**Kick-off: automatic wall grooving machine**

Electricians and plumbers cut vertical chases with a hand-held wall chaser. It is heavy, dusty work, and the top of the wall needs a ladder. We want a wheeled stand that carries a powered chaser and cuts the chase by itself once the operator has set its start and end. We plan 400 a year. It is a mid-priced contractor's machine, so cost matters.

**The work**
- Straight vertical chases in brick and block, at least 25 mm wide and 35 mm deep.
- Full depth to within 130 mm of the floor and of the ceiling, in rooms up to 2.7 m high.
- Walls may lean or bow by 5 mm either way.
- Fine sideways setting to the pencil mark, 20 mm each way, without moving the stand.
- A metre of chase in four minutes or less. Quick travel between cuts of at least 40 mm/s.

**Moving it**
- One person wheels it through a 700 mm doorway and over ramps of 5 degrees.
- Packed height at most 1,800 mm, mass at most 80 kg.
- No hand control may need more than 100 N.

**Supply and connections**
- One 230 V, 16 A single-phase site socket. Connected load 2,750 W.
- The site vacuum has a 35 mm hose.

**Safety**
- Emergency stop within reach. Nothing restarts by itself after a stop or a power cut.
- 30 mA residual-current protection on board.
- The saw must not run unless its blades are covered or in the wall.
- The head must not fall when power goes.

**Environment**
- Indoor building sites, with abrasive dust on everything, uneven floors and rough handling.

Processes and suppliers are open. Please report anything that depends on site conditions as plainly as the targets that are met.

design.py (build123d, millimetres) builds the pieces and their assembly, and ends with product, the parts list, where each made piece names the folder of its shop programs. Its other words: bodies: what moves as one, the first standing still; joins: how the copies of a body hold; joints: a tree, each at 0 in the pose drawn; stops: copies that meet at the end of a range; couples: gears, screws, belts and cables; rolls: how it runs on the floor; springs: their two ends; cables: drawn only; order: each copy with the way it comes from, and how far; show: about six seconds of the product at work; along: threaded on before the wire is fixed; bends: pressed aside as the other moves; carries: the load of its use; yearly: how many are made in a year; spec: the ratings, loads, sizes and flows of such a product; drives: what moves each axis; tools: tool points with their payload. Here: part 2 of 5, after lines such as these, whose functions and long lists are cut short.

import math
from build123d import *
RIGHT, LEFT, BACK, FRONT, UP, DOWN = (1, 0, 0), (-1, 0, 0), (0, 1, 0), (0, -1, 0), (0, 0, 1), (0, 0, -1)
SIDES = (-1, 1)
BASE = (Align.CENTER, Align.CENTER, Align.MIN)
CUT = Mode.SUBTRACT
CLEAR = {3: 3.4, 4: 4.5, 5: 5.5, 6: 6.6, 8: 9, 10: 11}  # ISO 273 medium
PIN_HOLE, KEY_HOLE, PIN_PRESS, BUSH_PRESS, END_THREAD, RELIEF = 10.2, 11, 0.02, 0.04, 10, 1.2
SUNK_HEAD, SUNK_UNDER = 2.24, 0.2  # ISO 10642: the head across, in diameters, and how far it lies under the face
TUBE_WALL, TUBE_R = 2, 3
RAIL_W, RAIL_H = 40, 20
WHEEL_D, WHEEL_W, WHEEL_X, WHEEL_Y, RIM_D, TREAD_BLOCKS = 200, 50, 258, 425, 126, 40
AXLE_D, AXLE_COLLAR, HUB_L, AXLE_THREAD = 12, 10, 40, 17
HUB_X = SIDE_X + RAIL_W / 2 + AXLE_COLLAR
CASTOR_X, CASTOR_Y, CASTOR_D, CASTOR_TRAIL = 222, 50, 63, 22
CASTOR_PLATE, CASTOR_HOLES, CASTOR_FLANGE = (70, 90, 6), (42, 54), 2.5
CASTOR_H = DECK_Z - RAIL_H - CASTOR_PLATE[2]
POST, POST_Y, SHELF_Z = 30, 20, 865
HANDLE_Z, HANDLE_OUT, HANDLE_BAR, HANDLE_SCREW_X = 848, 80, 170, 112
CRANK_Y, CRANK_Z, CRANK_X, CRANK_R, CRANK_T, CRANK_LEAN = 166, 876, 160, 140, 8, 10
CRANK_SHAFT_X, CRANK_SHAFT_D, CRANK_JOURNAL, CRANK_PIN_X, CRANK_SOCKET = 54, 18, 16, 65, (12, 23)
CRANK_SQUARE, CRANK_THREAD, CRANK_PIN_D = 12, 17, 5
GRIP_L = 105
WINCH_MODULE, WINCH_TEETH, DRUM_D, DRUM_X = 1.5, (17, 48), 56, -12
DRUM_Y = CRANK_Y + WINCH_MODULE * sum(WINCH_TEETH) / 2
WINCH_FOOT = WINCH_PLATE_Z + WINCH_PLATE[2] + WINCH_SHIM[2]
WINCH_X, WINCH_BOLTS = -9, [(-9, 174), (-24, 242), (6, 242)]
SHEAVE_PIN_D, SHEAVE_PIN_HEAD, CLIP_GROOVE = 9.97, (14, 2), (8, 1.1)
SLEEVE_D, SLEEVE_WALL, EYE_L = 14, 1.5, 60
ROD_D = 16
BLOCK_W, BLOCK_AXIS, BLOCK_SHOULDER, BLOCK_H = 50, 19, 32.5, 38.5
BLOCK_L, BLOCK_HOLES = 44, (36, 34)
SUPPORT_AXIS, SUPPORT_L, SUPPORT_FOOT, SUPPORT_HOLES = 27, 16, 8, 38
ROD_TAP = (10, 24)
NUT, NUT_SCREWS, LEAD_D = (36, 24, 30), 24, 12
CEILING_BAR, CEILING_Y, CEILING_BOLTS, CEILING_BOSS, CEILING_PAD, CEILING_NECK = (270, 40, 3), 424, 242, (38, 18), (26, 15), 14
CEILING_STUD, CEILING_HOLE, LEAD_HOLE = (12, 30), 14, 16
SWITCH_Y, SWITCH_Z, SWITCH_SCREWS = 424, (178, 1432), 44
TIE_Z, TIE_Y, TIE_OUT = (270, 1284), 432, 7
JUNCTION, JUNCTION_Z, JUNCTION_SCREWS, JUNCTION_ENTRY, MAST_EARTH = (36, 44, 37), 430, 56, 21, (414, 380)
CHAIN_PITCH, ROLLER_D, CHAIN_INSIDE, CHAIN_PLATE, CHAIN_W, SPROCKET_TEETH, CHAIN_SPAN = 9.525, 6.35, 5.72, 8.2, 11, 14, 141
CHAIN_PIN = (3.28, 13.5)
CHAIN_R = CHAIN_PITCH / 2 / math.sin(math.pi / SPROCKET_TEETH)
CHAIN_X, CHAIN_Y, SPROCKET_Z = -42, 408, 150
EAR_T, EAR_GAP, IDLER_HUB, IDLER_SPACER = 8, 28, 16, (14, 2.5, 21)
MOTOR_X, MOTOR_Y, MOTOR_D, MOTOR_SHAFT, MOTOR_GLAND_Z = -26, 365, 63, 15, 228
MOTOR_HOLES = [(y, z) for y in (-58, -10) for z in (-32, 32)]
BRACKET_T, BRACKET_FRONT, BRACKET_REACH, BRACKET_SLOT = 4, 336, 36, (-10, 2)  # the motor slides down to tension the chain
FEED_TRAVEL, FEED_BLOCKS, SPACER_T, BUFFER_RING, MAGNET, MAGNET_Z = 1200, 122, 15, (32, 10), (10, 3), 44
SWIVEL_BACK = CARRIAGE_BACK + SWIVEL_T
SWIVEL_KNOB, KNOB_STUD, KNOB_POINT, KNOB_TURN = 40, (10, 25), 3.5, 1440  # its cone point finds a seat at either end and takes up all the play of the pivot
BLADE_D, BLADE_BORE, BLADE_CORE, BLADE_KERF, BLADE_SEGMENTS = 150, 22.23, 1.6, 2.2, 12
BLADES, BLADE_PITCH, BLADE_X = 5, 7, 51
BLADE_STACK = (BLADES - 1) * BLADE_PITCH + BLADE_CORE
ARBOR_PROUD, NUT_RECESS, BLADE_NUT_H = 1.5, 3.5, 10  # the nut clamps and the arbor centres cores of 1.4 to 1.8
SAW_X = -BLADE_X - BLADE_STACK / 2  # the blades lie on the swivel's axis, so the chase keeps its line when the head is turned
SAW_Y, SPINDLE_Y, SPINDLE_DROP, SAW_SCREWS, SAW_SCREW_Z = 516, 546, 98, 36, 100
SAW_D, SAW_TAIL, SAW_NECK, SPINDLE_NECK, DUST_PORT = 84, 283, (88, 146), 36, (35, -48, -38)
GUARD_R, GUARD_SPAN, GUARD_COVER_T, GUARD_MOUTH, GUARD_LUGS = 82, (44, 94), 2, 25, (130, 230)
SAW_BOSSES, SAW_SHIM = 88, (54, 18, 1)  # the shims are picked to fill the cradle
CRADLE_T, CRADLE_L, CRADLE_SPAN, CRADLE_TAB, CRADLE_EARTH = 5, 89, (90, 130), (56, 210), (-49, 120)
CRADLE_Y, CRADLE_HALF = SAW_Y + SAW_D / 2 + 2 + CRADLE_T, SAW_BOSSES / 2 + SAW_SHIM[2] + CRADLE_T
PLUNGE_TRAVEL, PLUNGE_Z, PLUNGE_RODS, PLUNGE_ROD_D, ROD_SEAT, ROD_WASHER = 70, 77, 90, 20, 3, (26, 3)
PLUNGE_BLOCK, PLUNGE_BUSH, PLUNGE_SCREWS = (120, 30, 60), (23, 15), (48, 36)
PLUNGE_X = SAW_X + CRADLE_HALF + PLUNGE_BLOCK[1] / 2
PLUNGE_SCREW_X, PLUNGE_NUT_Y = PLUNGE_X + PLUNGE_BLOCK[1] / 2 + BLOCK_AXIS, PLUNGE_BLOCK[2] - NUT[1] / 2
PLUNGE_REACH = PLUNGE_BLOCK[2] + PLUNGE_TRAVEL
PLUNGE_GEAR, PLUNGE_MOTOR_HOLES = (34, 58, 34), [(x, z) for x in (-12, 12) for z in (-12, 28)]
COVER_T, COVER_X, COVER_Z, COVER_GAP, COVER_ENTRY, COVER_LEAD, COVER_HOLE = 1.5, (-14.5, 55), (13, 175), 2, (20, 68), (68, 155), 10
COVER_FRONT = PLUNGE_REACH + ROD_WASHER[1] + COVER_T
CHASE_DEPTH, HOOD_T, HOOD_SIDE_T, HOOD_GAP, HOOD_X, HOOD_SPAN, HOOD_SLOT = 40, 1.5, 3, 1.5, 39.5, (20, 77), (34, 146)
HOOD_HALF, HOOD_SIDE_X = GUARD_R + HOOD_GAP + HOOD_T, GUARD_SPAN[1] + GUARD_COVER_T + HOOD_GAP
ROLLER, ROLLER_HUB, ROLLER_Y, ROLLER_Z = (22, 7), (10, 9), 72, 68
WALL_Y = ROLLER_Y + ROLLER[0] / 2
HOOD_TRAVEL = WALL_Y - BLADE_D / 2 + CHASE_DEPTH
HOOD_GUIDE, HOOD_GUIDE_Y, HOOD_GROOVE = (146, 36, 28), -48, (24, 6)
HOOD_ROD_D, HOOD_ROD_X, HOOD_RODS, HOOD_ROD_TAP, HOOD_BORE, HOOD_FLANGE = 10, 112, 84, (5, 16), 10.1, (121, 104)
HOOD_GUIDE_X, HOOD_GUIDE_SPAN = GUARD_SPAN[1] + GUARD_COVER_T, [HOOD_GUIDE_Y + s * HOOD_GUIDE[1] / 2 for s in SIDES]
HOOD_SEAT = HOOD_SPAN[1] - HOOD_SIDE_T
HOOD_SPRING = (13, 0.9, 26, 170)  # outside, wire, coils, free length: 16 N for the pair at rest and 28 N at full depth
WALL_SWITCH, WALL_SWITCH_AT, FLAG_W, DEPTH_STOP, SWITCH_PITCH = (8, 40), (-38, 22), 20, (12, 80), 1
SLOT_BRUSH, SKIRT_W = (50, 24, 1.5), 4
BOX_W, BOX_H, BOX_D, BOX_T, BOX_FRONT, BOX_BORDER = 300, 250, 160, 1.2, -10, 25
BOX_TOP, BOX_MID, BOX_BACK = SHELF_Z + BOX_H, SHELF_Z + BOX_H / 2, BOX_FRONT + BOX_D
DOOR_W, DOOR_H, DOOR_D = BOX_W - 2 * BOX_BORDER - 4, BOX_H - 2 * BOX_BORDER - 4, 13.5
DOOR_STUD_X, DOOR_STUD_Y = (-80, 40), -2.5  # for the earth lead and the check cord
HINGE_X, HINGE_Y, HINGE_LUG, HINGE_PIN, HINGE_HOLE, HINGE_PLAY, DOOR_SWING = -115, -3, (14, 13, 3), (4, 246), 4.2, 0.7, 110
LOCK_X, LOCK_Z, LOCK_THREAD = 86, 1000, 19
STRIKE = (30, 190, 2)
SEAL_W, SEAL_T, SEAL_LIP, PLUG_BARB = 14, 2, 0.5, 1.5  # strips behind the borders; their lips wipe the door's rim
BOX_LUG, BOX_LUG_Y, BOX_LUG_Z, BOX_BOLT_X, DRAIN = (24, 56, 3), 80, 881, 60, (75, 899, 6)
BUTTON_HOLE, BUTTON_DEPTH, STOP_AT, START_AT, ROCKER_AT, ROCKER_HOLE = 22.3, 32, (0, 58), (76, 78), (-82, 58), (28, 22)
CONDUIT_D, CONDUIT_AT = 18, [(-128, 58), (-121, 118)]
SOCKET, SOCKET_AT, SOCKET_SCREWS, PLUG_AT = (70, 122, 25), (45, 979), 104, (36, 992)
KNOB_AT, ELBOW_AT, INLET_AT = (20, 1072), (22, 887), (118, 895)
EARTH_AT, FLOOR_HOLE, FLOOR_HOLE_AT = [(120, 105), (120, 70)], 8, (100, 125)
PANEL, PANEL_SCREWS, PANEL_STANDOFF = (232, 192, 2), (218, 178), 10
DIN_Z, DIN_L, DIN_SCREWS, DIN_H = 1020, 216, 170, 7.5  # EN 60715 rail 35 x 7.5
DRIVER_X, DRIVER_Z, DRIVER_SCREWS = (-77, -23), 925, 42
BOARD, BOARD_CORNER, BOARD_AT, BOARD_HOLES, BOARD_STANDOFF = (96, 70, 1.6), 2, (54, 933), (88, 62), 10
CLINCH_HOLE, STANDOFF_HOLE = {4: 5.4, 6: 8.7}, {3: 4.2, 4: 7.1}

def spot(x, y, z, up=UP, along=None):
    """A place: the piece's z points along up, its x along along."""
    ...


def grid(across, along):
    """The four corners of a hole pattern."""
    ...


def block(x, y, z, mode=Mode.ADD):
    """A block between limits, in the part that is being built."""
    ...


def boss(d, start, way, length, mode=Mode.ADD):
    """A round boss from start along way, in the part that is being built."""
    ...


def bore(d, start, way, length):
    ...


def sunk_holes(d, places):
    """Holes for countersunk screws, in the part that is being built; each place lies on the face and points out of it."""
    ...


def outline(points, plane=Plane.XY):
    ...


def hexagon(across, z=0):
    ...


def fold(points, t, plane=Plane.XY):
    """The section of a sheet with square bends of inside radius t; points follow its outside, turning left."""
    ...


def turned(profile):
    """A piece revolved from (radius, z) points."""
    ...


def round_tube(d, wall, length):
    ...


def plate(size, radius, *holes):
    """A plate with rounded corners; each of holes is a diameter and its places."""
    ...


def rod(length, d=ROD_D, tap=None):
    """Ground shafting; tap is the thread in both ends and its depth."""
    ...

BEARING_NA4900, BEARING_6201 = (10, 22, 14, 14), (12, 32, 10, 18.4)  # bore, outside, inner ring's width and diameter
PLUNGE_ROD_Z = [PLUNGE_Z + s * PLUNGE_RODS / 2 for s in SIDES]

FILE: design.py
def make_rod_washer():
    return round_tube(ROD_WASHER[0], (ROD_WASHER[0] - CLEAR[ROD_TAP[0]]) / 2, ROD_WASHER[1])


PLUNGE_BLOCK_SCREWS = [(u, PLUNGE_BLOCK[2] / 2 + v) for u, v in grid(*PLUNGE_SCREWS)]
PLUNGE_MOUTH, PLUNGE_NUT_TAP = 0.5, 14


def make_plunge_block():
    """Both bores lie in one block, so no bent face sets their line. They run along its z, and its y points to the lead nut."""
    side, length = PLUNGE_BLOCK[1] / 2, PLUNGE_BLOCK[2]
    with BuildPart() as slider:
        Box(*PLUNGE_BLOCK, align=BASE)
        with Locations(*[(s * PLUNGE_RODS / 2, 0, length) for s in SIDES]):
            CounterSinkHole(PLUNGE_BUSH[0] / 2, PLUNGE_BUSH[0] / 2 + PLUNGE_MOUTH, counter_sink_angle=90)
        sunk_holes(6, [spot(x, side, z, BACK) for x, z in PLUNGE_BLOCK_SCREWS])
        for s in SIDES:
            bore(5, (s * NUT_SCREWS / 2, side, PLUNGE_NUT_Y), FRONT, PLUNGE_NUT_TAP)
    return slider.part


def make_plunge_cover():
    """It keeps the grit off rods and screw. Its origin is the pivot, on the swivel plate's face."""
    (left, right), (low, high), bend = COVER_X, COVER_Z, 2 * COVER_T
    with BuildPart() as cover:
        extrude(fold([(left, low), (right, low), (right, high), (left, high)], COVER_T, Plane.XZ.offset(-COVER_GAP)), COVER_FRONT - bend - COVER_GAP, dir=BACK)
        extrude(fold([(right, COVER_GAP), (right, COVER_FRONT), (left, COVER_FRONT)], COVER_T, Plane.XY.offset(low + bend)), high - low - 2 * bend, dir=UP)
        for z in PLUNGE_ROD_Z:
            bore(CLEAR[ROD_TAP[0]], (PLUNGE_X, COVER_FRONT, z), FRONT, COVER_T)
        bore(20.3, (*COVER_ENTRY, high), DOWN, COVER_T)
        bore(COVER_HOLE, (right, *COVER_LEAD), LEFT, COVER_T)
    return cover.part


SAW_SCREW_AT = [(SAW_Y + s * SAW_SCREWS / 2, SAW_SCREW_Z) for s in SIDES]


def make_cradle():
    """A strap round the saw's neck, with a tab for the plunge block. Its origin is the middle of the web's outer face, at the spindle's height."""
    (low, high), (tab, top) = CRADLE_SPAN, CRADLE_TAB
    with BuildPart() as cradle:
        extrude(fold([(CRADLE_HALF, -CRADLE_L), (CRADLE_HALF, 0), (-CRADLE_HALF, 0), (-CRADLE_HALF, -CRADLE_L)], CRADLE_T, Plane.XY.offset(low)), high - low, dir=UP)
        extrude(outline([(-CRADLE_L, high), (-3 * CRADLE_T, high), (tab - CRADLE_L, top), (-CRADLE_L, top)], Plane.YZ.offset(CRADLE_HALF)), CRADLE_T, dir=LEFT)
        for y, z in SAW_SCREW_AT:
            bore(CLEAR[8], (CRADLE_HALF, y - CRADLE_Y, z), LEFT, 2 * CRADLE_HALF)
        for z, y in PLUNGE_BLOCK_SCREWS:
            bore(6, (CRADLE_HALF, SWIVEL_BACK + y - CRADLE_Y, SPINDLE_DROP + PLUNGE_Z + z), LEFT, CRADLE_T)
        bore(4, (-CRADLE_HALF, *CRADLE_EARTH), RIGHT, CRADLE_T)
    return cradle.part


def make_saw_shim():
    return plate(SAW_SHIM, 4, (CLEAR[8], [(s * SAW_SCREWS / 2, 0) for s in SIDES]))


GUARD_SCREWS = [((GUARD_R + 3) * math.cos(math.radians(a)), (GUARD_R + 3) * math.sin(math.radians(a))) for a in GUARD_LUGS]
HOOD_ROD_Z = [s * HOOD_RODS / 2 for s in SIDES]


def make_hood():
    """The sole, both ends and the side toward the gear head. It has the saw's origin, and so has the hood side."""
    (rear, sole), bend = HOOD_SPAN, 2 * HOOD_T
    with BuildPart() as hood:
        extrude(fold([(rear, -HOOD_HALF), (sole, -HOOD_HALF), (sole, HOOD_HALF), (rear, HOOD_HALF)], HOOD_T, Plane.YZ.offset(HOOD_SIDE_X)), HOOD_SIDE_X - HOOD_X - bend, dir=LEFT)
        extrude(fold([(HOOD_SIDE_X, sole), (HOOD_X, sole), (HOOD_X, rear)], HOOD_T), HOOD_HALF - bend, both=True)
        with BuildSketch(Plane.XZ.offset(-sole)):
            with Locations((-SAW_X, 0)):
                RectangleRounded(*HOOD_SLOT, 3)
        extrude(amount=HOOD_T, mode=CUT)
        with BuildSketch(Plane.YZ.offset(HOOD_X)):
            SlotCenterPoint((0, 0), (HOOD_TRAVEL, 0), SPINDLE_NECK + 2)
        extrude(amount=HOOD_T, mode=CUT)
    return hood.part


def make_hood_side():
    """It closes the hood and carries the rollers; its flange takes the rods, and its flag works the wall switch."""
    (rear, sole), (tip, width), t = HOOD_SPAN, HOOD_FLANGE, HOOD_SIDE_T
    sheet, (switch_y, switch_z) = (HOOD_SIDE_X, HOOD_SIDE_X + t), WALL_SWITCH_AT
    with BuildPart() as side:
        extrude(fold([(tip, sole), (HOOD_SIDE_X, sole), (HOOD_SIDE_X, rear)], t), width / 2, both=True)
        block(sheet, (rear, sole - 3 * t), (-HOOD_HALF, HOOD_HALF))
        block(sheet, (switch_y + WALL_SWITCH[0] / 2, rear), (switch_z - FLAG_W / 2, switch_z + FLAG_W / 2))
        for s, z in zip(SIDES, HOOD_ROD_Z):
            block(sheet, (rear, sole), (s * (width / 2 + t), s * HOOD_HALF))
            bore(5, (HOOD_SIDE_X, ROLLER_Y, s * ROLLER_Z), RIGHT, t)
            bore(CLEAR[HOOD_ROD_TAP[0]], (HOOD_ROD_X, sole, z), FRONT, t)
    return side.part


def make_hood_guide():
    """Its origin is the middle of its seat on the guard cover; its x runs along the chase and its y away from the wall."""
    (_, width, height), axis = HOOD_GUIDE, HOOD_ROD_X - HOOD_GUIDE_X
    with BuildPart() as guide:
        Box(*HOOD_GUIDE, align=BASE)
        with Locations((WALL_SWITCH_AT[1], 0)):
            Box(HOOD_GROOVE[0], width, HOOD_GROOVE[1], align=BASE, mode=CUT)
        for d, x in (*[(HOOD_BORE, x) for x in HOOD_ROD_Z], (DEPTH_STOP[0], 0)):
            bore(d, (x, -width / 2, axis), BACK, width)
        for d, (y, z) in (*[(CLEAR[4], at) for at in GUARD_SCREWS], (WALL_SWITCH[0], WALL_SWITCH_AT)):
            bore(d, (z, HOOD_GUIDE_Y - y, 0), UP, height)
    return guide.part


def make_hood_rod():
    return rod(HOOD_SEAT - HOOD_GUIDE_SPAN[0], HOOD_ROD_D, HOOD_ROD_TAP)


def make_hood_spring():
    return round_tube(*HOOD_SPRING[:2], HOOD_SEAT - HOOD_GUIDE_SPAN[1])


# ---------------------------------------------------------------- control box

BOX_X, BOX_BEND, MITRE_GAP = BOX_W / 2, 2 * BOX_T, 0.3
SOCKET_SCREW_AT = [(SOCKET_AT[0], SOCKET_AT[1] + s * SOCKET_SCREWS / 2) for s in SIDES]
LEFT_WALL_HOLES = [(CLINCH_HOLE[6], (BOX_LUG_Y, BOX_LUG_Z)), (16.3, KNOB_AT), (20.3, ELBOW_AT), (20.3, INLET_AT), (LEAD_HOLE, SOCKET_AT), *[(CLINCH_HOLE[4], p) for p in SOCKET_SCREW_AT]]
RIGHT_WALL_HOLES = [(CLINCH_HOLE[6], (BOX_LUG_Y, BOX_LUG_Z)), (DRAIN[2], DRAIN[:2])]


def make_box_shell():
    """Both sides and the back, with mitred borders. Its origin is the middle of the box's front."""
    inner, half = BOX_X - BOX_BORDER, BOX_H / 2
    with BuildPart() as shell:
        extrude(fold([(inner, 0), (BOX_X, 0), (BOX_X, BOX_D), (-BOX_X, BOX_D), (-BOX_X, 0), (-inner, 0)], BOX_T), half, both=True)
        for s in SIDES:
            edge = BOX_X - BOX_BEND
            extrude(outline([(inner, s * (half - BOX_BORDER)), (edge, s * (half - BOX_BEND)), (edge, s * half), (-edge, s * half), (-edge, s * (half - BOX_BEND)), (-inner, s * (half - BOX_BORDER))], Plane.XZ),
                    BOX_T, dir=BACK, mode=CUT)
        for s, holes in ((-1, LEFT_WALL_HOLES), (1, RIGHT_WALL_HOLES)):
            for d, (y, z) in holes:
                bore(d, (s * BOX_X, y - BOX_FRONT, z - BOX_MID), (-s, 0, 0), BOX_T)
        for x, z in grid(*PANEL_SCREWS):
            bore(STANDOFF_HOLE[4], (x, BOX_D, z), FRONT, BOX_T)
    return shell.part


def box_lid(holes, window=None):
    """The floor or, turned over, the top. Its origin is the middle of the outer front corner."""
    edge, inner = BOX_X - BOX_BEND - MITRE_GAP, BOX_X - BOX_BORDER - MITRE_GAP
    with BuildPart() as lid:
        extrude(fold([(0, BOX_BORDER), (0, 0), (BOX_D / 2, 0)], BOX_T, Plane.YZ), edge, both=True)
        with BuildSketch():
            with Locations((0, 2 * BOX_BEND)):
                RectangleRounded(BOX_W - 2 * BOX_T, BOX_D - BOX_T - 2 * BOX_BEND, BOX_T + 0.1, align=(Align.CENTER, Align.MIN))
        extrude(amount=BOX_T)
        for s in SIDES:
            extrude(outline([(s * edge, BOX_BEND), (s * edge, BOX_BORDER), (s * inner, BOX_BORDER)], Plane.XZ), BOX_T, dir=BACK, mode=CUT)
        for d, (x, y) in holes:
            bore(d, (x, y - BOX_FRONT, 0), UP, BOX_T)
        if window:
            with Locations((window[0], window[1] - BOX_FRONT, 0)):
                Box(*ROCKER_HOLE, BOX_T, align=BASE, mode=CUT)
    return lid.part


def make_box_floor():
    return box_lid([(CLINCH_HOLE[6], (s * BOX_BOLT_X, POST_Y)) for s in SIDES] + [(5, at) for at in EARTH_AT] + [(FLOOR_HOLE, FLOOR_HOLE_AT), (DRAIN[2], (HINGE_X, HINGE_Y))])


def make_box_top():
    holes = [(BUTTON_HOLE, STOP_AT), (BUTTON_HOLE, START_AT), *[(20.3, p) for p in CONDUIT_AT]]
    return box_lid([(d, (-x, y)) for d, (x, y) in holes], (-ROCKER_AT[0], ROCKER_AT[1]))


def make_door():
    """Its origin is the middle of its face."""
    x, z = DOOR_W / 2, DOOR_H / 2
    with BuildPart() as door:
        extrude(fold([(-x, DOOR_D), (-x, 0), (x, 0), (x, DOOR_D)], BOX_T), z - BOX_BEND, both=True)
        extrude(fold([(DOOR_D, z), (0, z), (0, -z), (DOOR_D, -z)], BOX_T, Plane.YZ), x - BOX_BEND, both=True)
        bore(HINGE_HOLE, (HINGE_X, HINGE_Y - BOX_FRONT, -z), UP, DOOR_H)
        for stud in DOOR_STUD_X:
            bore(4, (stud, DOOR_STUD_Y - BOX_FRONT, -z), UP, BOX_T)
        bore(LOCK_THREAD + 0.3, (LOCK_X, 0, LOCK_Z - BOX_MID), BACK, BOX_T)
    return door.part


HINGE_LUG_Y = BOX_FRONT + BOX_T + HINGE_LUG[1] / 2


def make_hinge_lug():
    return plate(HINGE_LUG, 1, (HINGE_HOLE, [(0, HINGE_Y - HINGE_LUG_Y)]))


def make_hinge_pin():
    """It goes up through the box's floor, both lugs and the door, and stands on a plug."""
    return make_pin(*HINGE_PIN)


def make_door_strike():
    return plate(STRIKE, 1)


DIN_SCREW_AT = [(s * DIN_SCREWS / 2, DIN_Z) for s in SIDES]
DRIVER_SCREW_AT = [(x, DRIVER_Z + s * DRIVER_SCREWS / 2) for x in DRIVER_X for s in SIDES]
BOARD_SCREW_AT = [(BOARD_AT[0] + u, BOARD_AT[1] + v) for u, v in grid(*BOARD_HOLES)]


def make_mounting_plate():
    nuts, standoffs = ([(x, z - BOX_MID) for x, z in places] for places in (DIN_SCREW_AT + DRIVER_SCREW_AT, BOARD_SCREW_AT))
    return plate(PANEL, 3, (CLEAR[4], grid(*PANEL_SCREWS)), (CLINCH_HOLE[4], nuts), (STANDOFF_HOLE[3], standoffs))


def make_sequence_board():
    return plate(BOARD, BOARD_CORNER, (3.2, grid(*BOARD_HOLES)))


# ---------------------------------------------------------------- standard parts

CAP_HEAD = {3: (5.5, 2.5), 4: (7, 3), 5: (8.5, 4), 6: (10, 5), 8: (13, 6)}  # head, key
HEXAGON = {4: (7, 2.8, 3.2), 5: (8, 3.5, 4.7), 6: (10, 4, 5.2), 8: (13, 5.3, 6.8), 10: (16, 6.4, 8.4), 12: (18, 7.5, 10.8)}  # across flats, bolt head, nut
BUTTON_HEAD = {5: (9.5, 2.75, 3), 10: (17.5, 5.5, 6)}  # across, high, key
WIDE_WASHER, WASHER = (5.3, 15, 1.2), {4: (4.3, 9, 0.8), 5: (5.3, 10, 1), 8: (8.4, 16, 1.6), 10: (10.5, 20, 2), 12: (13, 24, 2.5)}


def shank(d, length):
    tip = min(0.6, 0.12 * d)
    return [(0, -length), (d / 2 - tip, -length), (d / 2, tip - length)]


def make_cap_screw(d, length):
    head, key = CAP_HEAD[d]
    with BuildPart() as screw:
        revolve(outline([*shank(d, length), (d / 2, 0), (head / 2, 0), (head / 2, 0.9 * d), (head / 2 - 0.08 * d, d), (0, d)], Plane.XZ), Axis.Z)
        extrude(hexagon(key, d), -0.55 * d, mode=CUT)
    return screw.part


def make_sunk_screw(d, length):
    head = SUNK_HEAD * d / 2
    with BuildPart() as screw:
        revolve(outline([*shank(d, length), (d / 2, d / 2 - head), (head, 0), (0, 0)], Plane.XZ), Axis.Z)
        extrude(hexagon(0.6 * d), -0.44 * d, mode=CUT)
    return screw.part


def make_button_screw(d, length):
    head, height, key = BUTTON_HEAD[d]
    with BuildPart() as screw:
        with BuildSketch(Plane.XZ):
            with BuildLine():
                rim = Polyline((0.38 * d, height), (0, height), *shank(d, length), (d / 2, 0), (head / 2, 0), (head / 2, 0.15 * height))
                RadiusArc(rim @ 1, rim @ 0, -0.6 * head)
            make_face()
        revolve(axis=Axis.Z)
        extrude(hexagon(key, height), -0.7 * height, mode=CUT)
    return screw.part


def make_set_screw(d, length):
    with BuildPart() as screw:
        revolve(outline([*shank(d, length), (d / 2, 0), (0, 0)], Plane.XZ), Axis.Z)
        extrude(hexagon(d / 2), -0.39 * d, mode=CUT)
    return screw.part


def make_bolt(d, length):
    across, head, _ = HEXAGON[d]
    with BuildPart() as bolt:
        extrude(hexagon(across), head)
        revolve(outline([*shank(d, length), (d / 2, 0), (0, 0)], Plane.XZ), Axis.Z)
    return bolt.part


def thin_nut(d, across, height):
    with BuildPart() as nut:
        extrude(hexagon(across), height)
        Hole(d / 2)
    return nut.part


def make_nut(d):
    return thin_nut(d, HEXAGON[d][0], HEXAGON[d][2])


def make_lock_nut(d):
    across, _, height = HEXAGON[d]
    with BuildPart() as nut:
        extrude(hexagon(across), height)
        boss(0.94 * across, (0, 0, height), UP, 0.3 * d)
        Hole(d / 2)
    return nut.part


def make_washer(inside, outside, thickness):
    return round_tube(outside, (outside - inside) / 2, thickness)


def make_dowel(d, length):
    return turned([(0, 0), (0.4 * d, 0), (d / 2, d / 10), (d / 2, length - d / 10), (0.4 * d, length), (0, length)])


def make_e_clip():
    with BuildPart() as clip:
        with BuildSketch():
            Circle(8)
            Circle(CLIP_GROOVE[0] / 2, mode=CUT)
            Rectangle(10, 6.6, align=(Align.MIN, Align.CENTER), mode=CUT)
        extrude(amount=1)
    return clip.part


def make_clinch_nut(d, body, height):
    return turned([(d / 2, -0.9), (CLINCH_HOLE[d] / 2, -0.9), (CLINCH_HOLE[d] / 2, 0), (body / 2, 0), (body / 2, height), (d / 2, height)])


def make_standoff(d, length):
    return round_tube(STANDOFF_HOLE[d], (STANDOFF_HOLE[d] - d) / 2, length)


def make_pin(d, length):
    with BuildPart() as pin:
        Cylinder(d / 2, length, align=BASE)
    return pin.part


def make_inner_ring(sizes):
    return make_washer(sizes[0], sizes[3], sizes[2])


def make_outer_ring(sizes, width):
    return make_washer(sizes[3] + 0.1, sizes[1], width)


def make_flanged_bush(inside, outside, length):
    seat = (outside + BUSH_PRESS) / 2
    return turned([(inside / 2 + 0.03, -length), (seat, -length), (seat, 0), (outside / 2 + 3, 0), (outside / 2 + 3, 1), (inside / 2 + 0.03, 1)])


def make_plunge_bush():
    return make_washer(PLUNGE_ROD_D + 0.06, PLUNGE_BUSH[0] + BUSH_PRESS, PLUNGE_BUSH[1])


def make_grommet(hole, wall, inside):
    r, lip = hole / 2, 1.5
    return turned([(inside / 2, -lip), (r + lip, -lip), (r + lip, 0), (r, 0), (r, wall), (r + lip / 2, wall), (r, wall + lip), (inside / 2, wall + lip)])


def make_blanking_plug():
    r, head = DRAIN[2] / 2, 0.5
    return turned([(0, -head), (r + 1.5, -head), (r + 1.5, 0), (r, 0), (r, BOX_T), (r + 0.75, BOX_T), (r, BOX_T + PLUG_BARB), (0, BOX_T + PLUG_BARB)])


def make_key():
    with BuildPart() as key:
        Box(16, 5, 5, align=BASE)
    return key.part


# ---------------------------------------------------------------- bought units


def make_tube_plug():
    with BuildPart() as plug:
        with BuildSketch():
            RectangleRounded(RAIL_W, RAIL_H, TUBE_R)
        extrude(amount=1.5)
        with BuildSketch():
            Rectangle(RAIL_W - 3 * TUBE_WALL, RAIL_H - 3 * TUBE_WALL)
        extrude(amount=-10)
        with BuildSketch(*[Plane.XY.offset(-z) for z in (3, 6, 9)]):  # the ribs, as they lie folded in the tube
            RectangleRounded(RAIL_W - 2 * TUBE_WALL + BUSH_PRESS, RAIL_H - 2 * TUBE_WALL + BUSH_PRESS, TUBE_R - TUBE_WALL)
        extrude(amount=1.5)
        with BuildSketch():
            Rectangle(RAIL_W - 5 * TUBE_WALL, RAIL_H - 5 * TUBE_WALL)
        extrude(amount=-10, mode=CUT)
    return plug.part


def make_tyre():
    r, w = WHEEL_D / 2, WHEEL_W / 2
    with BuildPart() as tyre:
        with BuildSketch(Plane.XZ):
            with BuildLine():
                left = ThreePointArc((RIM_D / 2, 5 - w), (r - 22, -w), (r - 3.5, 9 - w))
                crown = ThreePointArc(left @ 1, (r, 0), (r - 3.5, w - 9))
                right = ThreePointArc(crown @ 1, (r - 22, w), (RIM_D / 2, w - 5))
                Line(right @ 1, left @ 0)
            make_face()
            with Locations(*[(r, s * 5) for s in SIDES]):
                Rectangle(6, 2, mode=CUT)
        revolve(axis=Axis.Z)
        for s in SIDES:
            with BuildSketch(Plane.XY.offset(s * 8)):
                with PolarLocations(r, TREAD_BLOCKS, s * 90 / TREAD_BLOCKS):
                    Rectangle(15, 3)
            extrude(amount=s * w, mode=CUT)
    return tyre.part


def make_rim():
    r, w, seat = RIM_D / 2, WHEEL_W / 2 - 5, BEARING_6201[1] / 2 - 0.03
    inner = HUB_X - WHEEL_X
    outer = inner + HUB_L
    with BuildPart() as rim:
        revolve(outline([(seat, inner), (21, inner), (21, -3), (r - 6, -3), (r - 4, -w), (r, -w), (r, w), (r - 4, w), (r - 6, 3), (21, 3), (21, outer), (seat, outer),
                         (seat, outer - BEARING_6201[2]), (seat - 3, outer - BEARING_6201[2]), (seat - 3, inner + BEARING_6201[2]), (seat, inner + BEARING_6201[2])], Plane.XZ), Axis.Z)
        with BuildSketch():
            with PolarLocations(39, 5):
                Rectangle(38, 7)
        extrude(amount=outer - 1, both=True)
        with PolarLocations(42, 5, 36):
            Hole(11)
    return rim.part


def make_castor_top():
    flange = CASTOR_H - CASTOR_FLANGE
    with BuildPart() as top:
        with BuildSketch(Plane.XY.offset(flange)):
            RectangleRounded(CASTOR_HOLES[0] + 16, CASTOR_HOLES[1] + 16, 6)
            with Locations(*grid(*CASTOR_HOLES)):
                Circle(CLEAR[5] / 2, mode=CUT)
        extrude(amount=CASTOR_FLANGE)
        revolve(outline([(0, flange), (22, flange), (22, 77), (5, 77), (5, 73.9), (11, 73.9), (11, 71), (0, 71)], Plane.XZ), Axis.Z)
    return top.part


def make_castor_fork():
    axle = (CASTOR_TRAIL, CASTOR_D / 2)
    with BuildPart() as fork:
        boss(48, (0, 0, 74), UP, 3)
        for s in SIDES:
            extrude(outline([(-18, 75), (-14, 58), (axle[0] - 7, axle[1] - 8), (axle[0] + 7, axle[1] - 8), (axle[0] + 11, axle[1]), (30, 68), (21, 68), (18, 75)], Plane.XZ.offset(s * 14)), 1.25, both=True)
        extrude(outline([(22, 65.5), (56, 65.5), (64, 61), (82, 65.5), (82, 68), (65, 64), (57, 68), (22, 68)], Plane.XZ), 14, both=True)
        boss(8, (axle[0], -14, axle[1]), BACK, 28)
        for s in SIDES:
            boss(14, (axle[0], s * 15, axle[1]), (0, s, 0), 4)
        bore(10.1, (0, 0, 74), UP, 3)
    return fork.part


def make_castor_wheel():
    r = CASTOR_D / 2
    with BuildPart() as wheel:
        revolve(outline([(4.05, -12.6), (9, -12.6), (11, -7), (r - 10, -7), (r - 8, -12), (r, -12), (r, 12), (r - 8, 12), (r - 10, 7), (11, 7), (9, 12.6), (4.05, 12.6)], Plane.XZ), Axis.Z)
        fillet([e for e in wheel.edges().filter_by(GeomType.CIRCLE) if e.radius > r - 0.1], 5)
    return wheel.part


def make_handle_bar():
    with BuildPart() as bar:
        with BuildSketch(Plane.YZ):
            RectangleRounded(18, 32, 6)
            RectangleRounded(14, 28, 4, mode=CUT)
        extrude(amount=HANDLE_BAR / 2, both=True)
    return bar.part


def make_handle_end():
    """The right one; its origin is its foot on the screw's axis."""
    reach = HANDLE_SCREW_X - HANDLE_BAR / 2
    with BuildPart() as end:
        with BuildSketch() as sketch:
            Polygon((-13, 0), (-11, 26 - HANDLE_OUT), (-reach, 20 - HANDLE_OUT), (-reach, -HANDLE_OUT), (10, -HANDLE_OUT), (17, 0), align=None)
            fillet(sketch.vertices().group_by(Axis.Y)[0].sort_by(Axis.X)[-1], 12)
        extrude(amount=16.5, both=True)
        bore(6, (0, 0, 0), FRONT, 20)
    return end.part


def gear(teeth, plane, turn):
    """The outline of an involute gear of the winch."""
    pitch = WINCH_MODULE * teeth / 2
    base = pitch * math.cos(math.radians(20))
    involute = lambda r: math.tan(a := math.acos(min(base / r, 1))) - a
    radii = [pitch + k * WINCH_MODULE for k in (-1.25, -0.45, 0, 0.45, 0.9)]
    flank = [(r, (math.pi * WINCH_MODULE / 2 - 0.2) / (2 * pitch) + involute(pitch) - involute(r)) for r in radii]
    tooth = [(r, -a) for r, a in flank] + flank[::-1]
    return outline([(r * math.cos(t := a + 2 * math.pi * (k + turn) / teeth), r * math.sin(t)) for k in range(teeth) for r, a in tooth], plane)


def make_winch_frame():
    """The winch's frame and pinion have their origin on the pinion's axis, the drum on its own."""
    foot, drum = WINCH_FOOT - CRANK_Z, DRUM_Y - CRANK_Y
    with BuildPart() as frame:
        block((-45, 27), (-10, 92), (foot, foot + 3))
        for x in (-45, 24):
            extrude(outline([(-10, foot), (92, foot), (92, -10), (drum + 12, 18), (-4, 15), (-14, 6), (-14, -14)], Plane.YZ.offset(x)), 3, dir=RIGHT)
        boss(28, (27, 0, 0), RIGHT, 24)  # load-pressure brake
        boss(12, (-48, drum, 0), RIGHT, 78)
        bore(12.1, (-45, 0, 0), RIGHT, 96)
        for x, y in WINCH_BOLTS:
            boss(15, (x, y - CRANK_Y, foot), UP, 9)
            bore(8, (x, y - CRANK_Y, foot), UP, 9)
    return frame.part


def make_winch_pinion():
    with BuildPart() as pinion:
        boss(CRANK_SOCKET[0] - 0.03, (-45.1, 0, 0), RIGHT, 45.1 + CRANK_SHAFT_X + CRANK_SOCKET[1] - 1)
        boss(17, (-48, 0, 0), RIGHT, 2.9)
        extrude(gear(WINCH_TEETH[0], Plane.YZ.offset(13), 0), 10.9, dir=RIGHT)
        boss(18, (51.1, 0, 0), RIGHT, CRANK_SHAFT_X - 51.1)
        for s in SIDES:
            bore(CRANK_PIN_D, (CRANK_PIN_X, 0, 0), crank_way(s), 10)
    return pinion.part


def make_winch_drum():
    with BuildPart() as drum:
        boss(DRUM_D, (-41.9, 0, 0), RIGHT, 65.8)
        boss(74, (-40, 0, 0), RIGHT, 3)
        extrude(gear(WINCH_TEETH[1], Plane.YZ.offset(14), 0.5), 8, dir=RIGHT)
        bore(12.1, (-42, 0, 0), RIGHT, 66)
    return drum.part


def crank_way(sign=1):
    return (0, -sign * math.sin(math.radians(CRANK_LEAN)), sign * math.cos(math.radians(CRANK_LEAN)))


def make_grip_spindle():
    return turned([(0, -CRANK_T), (4, -CRANK_T), (4, 0), (7, 0), (7, 3), (4, 3), (4, GRIP_L - 8), (6, GRIP_L - 8), (6, GRIP_L - 4), (0, GRIP_L - 4)])


def make_grip():
    return turned([(4.05, 3.1), (7.5, 3.1), (8, 20), (12.5, GRIP_L - 3), (11, GRIP_L), (6.5, GRIP_L), (6.5, GRIP_L - 8.1), (4.05, GRIP_L - 8.1)])


def make_rope_eye():
    with BuildPart() as eye:
        with BuildSketch(Plane.XZ):
            Circle(11)
            Polygon((-10.4, 3.6), (10.4, 3.6), (3, 36), (-3, 36), align=None)
            Circle(SLEEVE_D / 2 + 0.1, mode=CUT)
        extrude(amount=3, both=True)
        boss(11, (0, 0, 34), UP, EYE_L - 34)
    return eye.part


def make_ball_block():
    """Its origin is the middle of its seat; the shaft runs along y."""
    with BuildPart() as housing:
        half = BLOCK_W / 2
        extrude(outline([(-half, 0), (half, 0), (half, BLOCK_SHOULDER), (13.5, BLOCK_SHOULDER), (9, BLOCK_H), (-9, BLOCK_H), (-13.5, BLOCK_SHOULDER), (-half, BLOCK_SHOULDER)], Plane.XZ), BLOCK_L / 2, both=True)
        bore(ROD_D + 0.04, (0, -BLOCK_L / 2, BLOCK_AXIS), BACK, BLOCK_L)
        for s in SIDES:
            bore(28, (0, s * BLOCK_L / 2, BLOCK_AXIS), (0, -s, 0), 2)  # the wipers stand back
        for x, y in grid(*BLOCK_HOLES):
            bore(4.3, (x, y, 0), UP, BLOCK_SHOULDER)
            bore(5, (x, y, 0), UP, 15)
    return housing.part


SUPPORT_CLAMP = SUPPORT_AXIS + 12

def make_rod_support():
    with BuildPart() as support:
        extrude(outline([(-24, 0), (24, 0), (24, SUPPORT_FOOT), (12.5, SUPPORT_FOOT), (12.5, 44), (-12.5, 44), (-12.5, SUPPORT_FOOT), (-24, SUPPORT_FOOT)], Plane.XZ), SUPPORT_L / 2, both=True)
        bore(ROD_D, (0, -SUPPORT_L / 2, SUPPORT_AXIS), BACK, SUPPORT_L)
        block((-0.75, 0.75), (-SUPPORT_L, SUPPORT_L), (SUPPORT_AXIS, 44), CUT)
        bore(4, (0, 0, SUPPORT_CLAMP), LEFT, 12.5)
        bore(CLEAR[4], (0, 0, SUPPORT_CLAMP), RIGHT, 12.5)
        bore(7.5, (12.5, 0, SUPPORT_CLAMP), LEFT, 4.5)
        for s in SIDES:
            bore(CLEAR[5], (s * SUPPORT_HOLES / 2, 0, 0), UP, SUPPORT_FOOT)
    return support.part


def make_buffer_ring():
    return make_washer(ROD_D - 0.5, *BUFFER_RING)


def sprocket_teeth():
    with BuildSketch(Plane.YZ) as sketch:
        Circle(CHAIN_R + 1.8)
        with PolarLocations(CHAIN_R, SPROCKET_TEETH):
            Circle(ROLLER_D / 2 + 0.1, mode=CUT)
            Polygon((-1.2, -2.9), (3, -4.7), (3, 4.7), (-1.2, 2.9), align=None, mode=CUT)
    return sketch.sketch


SPROCKET_HUB, SPROCKET_SCREW = 28, -9


def make_sprocket():
    with BuildPart() as sprocket:
        extrude(sprocket_teeth(), 2.65, both=True)
        boss(SPROCKET_HUB, (0, 0, 0), LEFT, 15)
        bore(MOTOR_SHAFT, (-15, 0, 0), RIGHT, 18)
        block((-15, 3), (-2.5, 2.5), (0, MOTOR_SHAFT / 2 + 2.3), CUT)  # DIN 6885 keyway
        bore(6, (SPROCKET_SCREW, 0, 0), FRONT, SPROCKET_HUB / 2)
    return sprocket.part


def make_idler():
    with BuildPart() as idler:
        extrude(sprocket_teeth(), 2.65, both=True)
        boss(30, (-4.5, 0, 0), RIGHT, 9)
        bore(15.1, (-4.5, 0, 0), RIGHT, 9)
    return idler.part


def make_idler_hub():
    half = IDLER_HUB / 2
    return turned([(4.05, -half), (8.5, -half), (8.5, -4.6), (7.5, -4.6), (7.5, 4.6), (8.5, 4.6), (8.5, half), (4.05, half)])


def make_chain():
    """Its origin is the lower sprocket's centre."""
    span, step = CHAIN_SPAN * CHAIN_PITCH, 2 * math.pi / SPROCKET_TEETH
    half = [(CHAIN_R, k * CHAIN_PITCH) for k in range(CHAIN_SPAN)] + [(CHAIN_R * math.cos(k * step), span + CHAIN_R * math.sin(k * step)) for k in range(SPROCKET_TEETH // 2)]
    pins = half + [(-y, span - z) for y, z in half]
    links = [Location(((a[0] + b[0]) / 2, (a[1] + b[1]) / 2), math.degrees(math.atan2(b[1] - a[1], b[0] - a[0]))) for a, b in zip(pins[::2], pins[1::2])]
    cheek = (CHAIN_W - CHAIN_INSIDE) / 4
    with BuildPart() as chain:
        with BuildSketch(Plane.YZ.offset(CHAIN_INSIDE / 2), Plane.YZ.offset(-CHAIN_INSIDE / 2 - cheek)):
            with Locations((0, span / 2)):
                SlotCenterToCenter(span, 2 * CHAIN_R + CHAIN_PLATE, rotation=90)
                SlotCenterToCenter(span, 2 * CHAIN_R - CHAIN_PLATE, rotation=90, mode=CUT)
        extrude(amount=cheek)
        with Locations(*[spot(0, y, z, RIGHT) for y, z in pins]):
            Cylinder(ROLLER_D / 2, CHAIN_INSIDE)
            Cylinder(CHAIN_PIN[0] / 2, CHAIN_PIN[1])
        with Locations(*[Plane.YZ.offset(s * (CHAIN_W - cheek) / 2).location * link for link in links for s in SIDES]):
            Box(CHAIN_PITCH + ROLLER_D - 1, CHAIN_PLATE - 0.4, cheek)
    return chain.part


MOTOR_BOX = (46, 124)
MOTOR_ENTRIES = [((x, MOTOR_Y - 2 - CHAIN_Y, MOTOR_GLAND_Z - SPROCKET_Z), way) for x, way in zip(MOTOR_BOX, (RIGHT, LEFT))]


def make_feed_motor():
    """Gear head, motor, brake with encoder, and terminal box. Its origin is the shaft on the mounting face."""
    y = MOTOR_Y - CHAIN_Y
    with BuildPart() as motor:
        with BuildSketch(Plane.YZ):
            with Locations((-25, 0)):
                RectangleRounded(100, 82, 12)
        extrude(amount=42)
        boss(26, (0, 0, 0), LEFT, BRACKET_T)
        boss(MOTOR_D, (42, y, 0), RIGHT, 92)
        boss(MOTOR_D - 6, (134, y, 0), RIGHT, 22)
        with BuildSketch(Plane.YZ.offset(MOTOR_BOX[0])):
            with Locations((y - 2, 65)):
                RectangleRounded(50, 82, 6)
        extrude(amount=MOTOR_BOX[1] - MOTOR_BOX[0])
        for start, way in MOTOR_ENTRIES:
            bore(20, start, way, 9)
        bore(MOTOR_SHAFT + 0.1, (-BRACKET_T, 0, 0), RIGHT, 16)
        bore(40.2, (11.9, 0, 0), RIGHT, 12.2)
        for hole in MOTOR_HOLES:
            bore(5, (0, *hole), RIGHT, 11)
    return motor.part


KEY_X = CHAIN_X - 6


def make_feed_shaft():
    with BuildPart() as shaft:
        boss(MOTOR_SHAFT, (12, 0, 0), LEFT, MOTOR_X - CHAIN_X + 28)
        boss(40, (12, 0, 0), RIGHT, 12)
        with Locations((KEY_X - MOTOR_X, 0, MOTOR_SHAFT / 2 - 3)):
            Box(16, 5, 5, align=BASE, mode=CUT)
    return shaft.part


def motor_gland(depth):
    with BuildPart() as gland:
        extrude(hexagon(24), 5)
        boss(23, (0, 0, 5), UP, 14)
        chamfer(gland.edges().sort_by(Axis.Z)[-1], 3)
        boss(20, (0, 0, 0), DOWN, 8)
        bore(12.5, (0, 0, 19), DOWN, depth)
    return gland.part


def make_feed_gland():
    return motor_gland(27)


def make_blind_gland():
    return motor_gland(2)


def make_limit_switch():
    """Its contact lies in the end away from its gland, and opens 10 to 15 mm before the carriage meets its buffers."""
    with BuildPart() as switch:
        Box(28, 62, 18, align=BASE)
        with Locations((0, 0, 18)):
            Box(22, 32, 2, align=BASE)
        boss(14, (0, 31, 9), BACK, 12)
        boss(17, (0, -31, 9), FRONT, 22)
        for s in SIDES:
            bore(4, (0, s * SWITCH_SCREWS / 2, 0), UP, 11)
    return switch.part


def make_junction_box():
    width, height, depth = JUNCTION
    with BuildPart() as box:
        Box(*JUNCTION, align=BASE)
        Box(16, JUNCTION_SCREWS + 12, 4, align=BASE)
        block((2.5 - width / 2, width / 2 - 2.5), (2.5 - height / 2, height / 2 - 8), (0, depth - 2.5), CUT)
        block((-8, 8), (-18, -6), (23, depth - 2.5))  # terminals
        bore(20, (0, height / 2, JUNCTION_ENTRY), FRONT, 8)
        for s in SIDES:
            bore(CLEAR[3], (0, s * JUNCTION_SCREWS / 2, 0), UP, 4)
    return box.part


def make_cable_tie():
    """On its self-adhesive foot; the lead runs along y."""
    with BuildPart() as tie:
        Box(12, 12, 3, align=BASE)
        boss(9, (0, -4, TIE_OUT), BACK, 8)
        bore(6, (0, -4, TIE_OUT), BACK, 8)
    return tie.part


CORD_D, CLIP_REACH, CLIP_T = 9.5, 16, 1.2  # H07RN-F 3G1.5


def make_cord_clip():
    """Its origin is its screw; the cord runs along y."""
    loop = (CLIP_REACH, -6, CORD_D / 2 + CLIP_T)
    with BuildPart() as clip:
        block((-6, CLIP_REACH), (-6, 6), (0, CLIP_T))
        boss(CORD_D + 2 * CLIP_T, loop, BACK, 12)
        bore(CORD_D - 0.2, loop, BACK, 12)
        bore(CLEAR[6], (0, 0, 0), UP, CLIP_T)
    return clip.part


def make_swivel_knob():
    d, (stud, length) = SWIVEL_KNOB, KNOB_STUD
    with BuildPart() as knob:
        with BuildSketch(Plane.XY.offset(13)):
            Circle(d / 2)
            with PolarLocations(d / 2 + 3, 7):
                Circle(6.5, mode=CUT)
        extrude(amount=12)
        revolve(outline([(0, -length), (stud / 2 - KNOB_POINT, -length), (stud / 2, KNOB_POINT - length), (stud / 2, 0), (9, 0), (10, 13), (0, 13)], Plane.XZ), Axis.Z)
    return knob.part


def make_ceiling_stud():
    return turned([*shank(*CEILING_STUD), (CEILING_STUD[0] / 2, 0), (CEILING_PAD[0] / 2, 0), (CEILING_PAD[0] / 2, 2), (0, 2)])


def make_ceiling_pad():
    with BuildPart() as pad:
        Cylinder(CEILING_PAD[0] / 2, CEILING_PAD[1], align=BASE)
        fillet(pad.edges().sort_by(Axis.Z)[-1], 3)
    return pad.part


def make_plunge_motor():
    """Its origin is the screw's axis on the mounting face; the screw leaves the opposite face, along +y."""
    width, height, depth = PLUNGE_GEAR
    with BuildPart() as motor:
        with BuildSketch(Plane.XZ):
            with Locations((0, 11)):
                RectangleRounded(width, height, 5)
        extrude(amount=-depth)
        boss(31, (0, depth / 2, 40), UP, 54)
        bore(LEAD_D + 0.1, (0, depth, 0), FRONT, 12)
        bore(28.2, (0, 11.9, 0), BACK, 10.2)
        for x, z in PLUNGE_MOTOR_HOLES:
            bore(4, (x, 0, z), BACK, 10)
    return motor.part


PLUNGE_SCREW_L = PLUNGE_REACH + 1


def make_plunge_screw():
    with BuildPart() as screw:
        boss(LEAD_D, (0, 22, 0), BACK, PLUNGE_SCREW_L - 22)
        boss(28, (0, 12, 0), BACK, 10)  # worm wheel between its thrust bearings
    return screw.part


SAW_OFFSET, CORD_Z = SAW_Y - SPINDLE_Y, SAW_TAIL - 30


def guard_outline(x):
    with BuildSketch(Plane.YZ.offset(x)) as sketch:
        Circle(GUARD_R)
        with Locations(*GUARD_SCREWS):
            Circle(6)
        with Locations((GUARD_MOUTH, 0)):
            Rectangle(GUARD_R, 3 * GUARD_R, align=(Align.MIN, Align.CENTER), mode=CUT)
    return sketch.sketch


def make_saw_head():
    """The chaser's gear head and guard. The saw's pieces have their origin on the spindle's axis."""
    (inner, outer), (port, *port_at) = GUARD_SPAN, DUST_PORT
    with BuildPart() as head:
        extrude(guard_outline(inner), outer - inner, dir=RIGHT)
        bore(2 * GUARD_R - 6, (inner + 3, 0, 0), RIGHT, outer - inner)
        boss(port, (inner, *port_at), LEFT, 30)  # for a 35 mm dust hose
        bore(port - 4, (inner + 3, *port_at), LEFT, 33)
        with BuildSketch(Plane.XY.offset(SAW_NECK[0])):
            with Locations((0, SAW_OFFSET)):
                RectangleRounded(SAW_D, SAW_D, 14)
        extrude(amount=SAW_NECK[1] - SAW_NECK[0])
        with BuildSketch(Plane.YZ.offset(-34)):
            with BuildLine():
                nose = CenterArc((0, 0), GUARD_MOUTH, 205, 165)
                Polyline(nose @ 1, (SAW_OFFSET + 36, SAW_NECK[0]), (SAW_OFFSET - 34, SAW_NECK[0]), nose @ 0)
            make_face()
        extrude(amount=34 + 38)
        boss(44, (-40, 0, 0), RIGHT, 6)
        boss(SPINDLE_NECK, (38, 0, 0), RIGHT, inner - 38)
        with BuildSketch(Plane.YZ):
            with Locations((SAW_OFFSET, SAW_SCREW_Z)):
                SlotCenterToCenter(SAW_SCREWS, 18)
        extrude(amount=SAW_BOSSES / 2, both=True)
        for s in SIDES:
            for y, z in SAW_SCREW_AT:
                bore(8, (s * SAW_BOSSES / 2, y - SPINDLE_Y, z), (-s, 0, 0), 16)
        for y, z in GUARD_SCREWS:
            bore(4, (outer, y, z), LEFT, 12)
        bore(20.1, (-25, 0, 0), RIGHT, 25 + inner + 3)
        bore(36.2, (-0.1, 0, 0), RIGHT, 12.2)
    return head.part


def make_saw_motor():
    r, neck = SAW_D / 2, SAW_NECK[1]
    with BuildPart() as motor:
        revolve(outline([(0, neck), (r, neck), (r, SAW_TAIL - 70), (r - 3, SAW_TAIL - 66), (r - 5, SAW_TAIL - 6), (r - 11, SAW_TAIL), (0, SAW_TAIL)], Plane.XZ), Axis.Z)
        boss(20, (0, -r - 1, SAW_TAIL - 48), BACK, SAW_D + 2)  # brush caps
        boss(16, (0, 0, CORD_Z), LEFT, r + 20)
        with Locations((0, 0, SAW_TAIL - 4)):
            with GridLocations(8, 0, 6, 1):
                Box(3, 40, 4, align=BASE, mode=CUT)
    return motor.part


ARBOR_END, SPINDLE_END = BLADE_X + BLADE_STACK + ARBOR_PROUD, BLADE_X + BLADE_STACK + BLADE_NUT_H


def make_saw_spindle():
    arbor = BLADE_BORE / 2 - 0.02
    return turned([(0, -24), (10, -24), (10, 0), (18, 0), (18, 12), (10, 12), (10, BLADE_X - 3.5), (22, BLADE_X - 3.5), (22, BLADE_X), (arbor, BLADE_X), (arbor, ARBOR_END), (7, ARBOR_END),
                   (7, SPINDLE_END), (0, SPINDLE_END)])


def make_blade():
    with BuildPart() as blade:
        boss(BLADE_D - 18, (0, 0, 0), UP, BLADE_CORE)
        with BuildSketch(Plane.XY.offset(BLADE_CORE / 2)):
            Circle(BLADE_D / 2)
            Circle(BLADE_D / 2 - 10, mode=CUT)
        extrude(amount=BLADE_KERF / 2, both=True)
        with PolarLocations(BLADE_D / 2, BLADE_SEGMENTS):
            Box(32, 3, 3 * BLADE_KERF, mode=CUT)
        Hole(BLADE_BORE / 2)
    return blade.part


def make_blade_spacer():
    return make_washer(BLADE_BORE, 44, BLADE_PITCH - BLADE_CORE)


def make_blade_nut():
    with BuildPart() as nut:
        boss(44, (0, 0, 0), UP, 5)
        extrude(hexagon(27), BLADE_NUT_H)
        Hole(14 / 2)
        bore(BLADE_BORE + 0.3, (0, 0, 0), UP, NUT_RECESS)
    return nut.part


def make_guard_cover():
    with BuildPart() as cover:
        extrude(guard_outline(0), GUARD_COVER_T, dir=RIGHT)
        for y, z in GUARD_SCREWS:
            bore(CLEAR[4], (0, y, z), RIGHT, GUARD_COVER_T)
    return cover.part


def make_roller_hub():
    d, width = ROLLER_HUB
    cheek = (width - ROLLER[1]) / 2 - 0.1
    return turned([(2.55, 0), (d / 2, 0), (d / 2, cheek), (d / 2 - 1, cheek), (d / 2 - 1, width - cheek), (d / 2, width - cheek), (d / 2, width), (2.55, width)])


def make_hood_roller():
    d, width = ROLLER
    with BuildPart() as roller:
        Cylinder(d / 2, width)
        fillet(roller.edges().filter_by(GeomType.CIRCLE), 1.5)
        Hole(ROLLER_HUB[0] / 2 - 0.95)
    return roller.part


def make_hood_skirt():
    """A strip brush round the sole's slot, as high as the rollers stand out."""
    width, length = (size + 2 for size in HOOD_SLOT)
    with BuildPart() as skirt:
        with BuildSketch():
            RectangleRounded(width + 2 * SKIRT_W, length + 2 * SKIRT_W, 2 * SKIRT_W)
            RectangleRounded(width, length, SKIRT_W, mode=CUT)
        extrude(amount=WALL_Y - HOOD_SPAN[1])
    return skirt.part


def strip(length, width, thickness):
    with BuildPart() as piece:
        Box(length, width, thickness, align=BASE)
    return piece.part


def make_slot_brush():
    return strip(*SLOT_BRUSH)


SEAL_X, SEAL_Z, SEAL_START = DOOR_W / 2 - SEAL_LIP, DOOR_H / 2 - SEAL_LIP, HINGE_X + HINGE_LUG[0] / 2


def make_side_seal():
    return strip(SEAL_W, BOX_H - 2 * BOX_BORDER - 0.4, SEAL_T)


def make_cross_seal():
    return strip(SEAL_X - SEAL_START, SEAL_W, SEAL_T)


def make_depth_stop():
    """Its origin is the face that the hood meets, with the switch in it."""
    d, length = DEPTH_STOP
    with BuildPart() as stop:
        Cylinder(d / 2, length, align=BASE)
        for s in SIDES:
            block((s * 5, s * d), (-d, d), (0, 8), CUT)
    return stop.part


def make_lock_body():
    r = LOCK_THREAD / 2
    return turned([(6.05, -16), (r, -16), (r, 0), (17, 0), (17, 4), (14, 8), (8.1, 8), (8.1, 5), (6.05, 5)])


def make_lock_plug():
    """With the key in it and the spare key on its ring; its y points up."""
    with BuildPart() as plug:
        revolve(outline([(0, -16.1), (6, -16.1), (6, 5.1), (8, 5.1), (8, 8), (0, 8)], Plane.XZ), Axis.Z)
        block((-3.5, 3.5), (-3.5, 3.5), (-18, -16.1))
        bore(4, (0, 0, -18), UP, 10)
        block((-1, 1), (-4, 4), (8, 12))
        boss(22, (-1, 0, 21), RIGHT, 2)
        with Locations(spot(0, -16, 26, UP)):
            Torus(10, 0.8)
        boss(20, (-1, -32, 26), RIGHT, 2)
        block((-1, 1), (-68, -38), (23, 29))
    return plug.part


def make_lock_cam():
    with BuildPart() as cam:
        with BuildSketch():
            with Locations((17, 0)):
                SlotOverall(52, 18)
            Rectangle(7, 7, mode=CUT)
        extrude(amount=2)
    return cam.part


def make_stop_collar():
    return turned([(0, -10.1), (0, -BUTTON_DEPTH), (10, -BUTTON_DEPTH), (10, -12), (11, -12), (11, 0), (15, 0), (15, 7), (13, 9), (8.05, 9), (8.05, -10.1)])


def make_stop_mushroom():
    with BuildPart() as mushroom:
        with BuildSketch(Plane.XZ):
            with BuildLine():
                rim = Polyline((0, 24), (0, -10), (8, -10), (8, 9), (11, 9), (11, 15), (19, 15), (19, 20))
                RadiusArc(rim @ 1, rim @ 0, -48)
            make_face()
        revolve(axis=Axis.Z)
    return mushroom.part


def make_start_housing():
    with BuildPart() as housing:
        with BuildSketch():
            RectangleRounded(58, 62, 3)
        extrude(amount=10)
        boss(22, (0, 0, 0), DOWN, 12)
        boss(20, (0, 0, 0), DOWN, BUTTON_DEPTH)
    return housing.part


def make_start_pad():
    with BuildPart() as pad:
        with BuildSketch():
            RectangleRounded(54, 58, 4)
        extrude(amount=12, taper=18)
    return pad.part


def make_rocker_body():
    w, d = ROCKER_HOLE
    with BuildPart() as body:
        Box(w + 4, d + 4, 4, align=BASE)
        block((-w / 2, w / 2), (-d / 2, d / 2), (-17, 0))
        for s in SIDES:
            extrude(outline([(s * w / 2, -BOX_T), (s * (w / 2 + 0.5), -BOX_T), (s * w / 2, -8)], Plane.XZ), 5, both=True)
    return body.part


def make_rocker():
    with BuildPart() as rocker:
        extrude(outline([(-12, 0), (12, 0), (12, 7), (0, 4), (-12, 7)], Plane.XZ), 9, both=True)
    return rocker.part


def make_conduit_fitting():
    return turned([(7, -8), (10, -8), (10, 0), (13, 0), (13, 4), (11.5, 5), (11.5, 13), (CONDUIT_D / 2 + 0.2, 13), (CONDUIT_D / 2 + 0.2, 0), (7, 0)])


def make_inlet():
    with BuildPart() as inlet:
        revolve(outline([(0, -14), (10, -14), (10, 0), (14, 0), (14, 3), (12, 3), (12, 16), (10, 16), (10, 3), (0, 3)], Plane.XZ), Axis.Z)
        with PolarLocations(5, 3):
            Cylinder(1.5, 13, align=BASE)
    return inlet.part


def make_elbow():
    """Its outlet points along -y."""
    with BuildPart() as elbow:
        boss(20, (0, 0, 0), DOWN, 8)
        boss(24, (0, 0, 0), UP, 23)
        boss(20, (0, 0, 12), FRONT, 30)
        bore(12.5, (0, 0, -8), UP, 26)
        bore(12.5, (0, 0, 12), FRONT, 30)
    return elbow.part


def make_speed_knob():
    return turned([(0, -18), (8, -18), (8, 0), (11, 0), (11, 3), (9, 4), (8.5, 14), (0, 14)])


def make_socket():
    with BuildPart() as socket:
        with BuildSketch():
            RectangleRounded(*SOCKET[:2], 5)
        extrude(amount=SOCKET[2])
        chamfer(socket.faces().sort_by(Axis.Z)[-1].edges(), 1.5)
        for s in SIDES:
            bore(CLEAR[4], (0, s * SOCKET_SCREWS / 2, 0), UP, SOCKET[2])
            bore(8, (0, s * SOCKET_SCREWS / 2, 6), UP, SOCKET[2])
        bore(LEAD_HOLE + 6, (0, 0, 0), UP, 3)  # cable entry
        for v in (PLUG_AT[1] - SOCKET_AT[1], -26):
            for u, w in PLUG_PINS:
                bore(4.8, (SOCKET_AT[0] - PLUG_AT[0] + u, v + w, SOCKET[2]), DOWN, 18)
    return socket.part
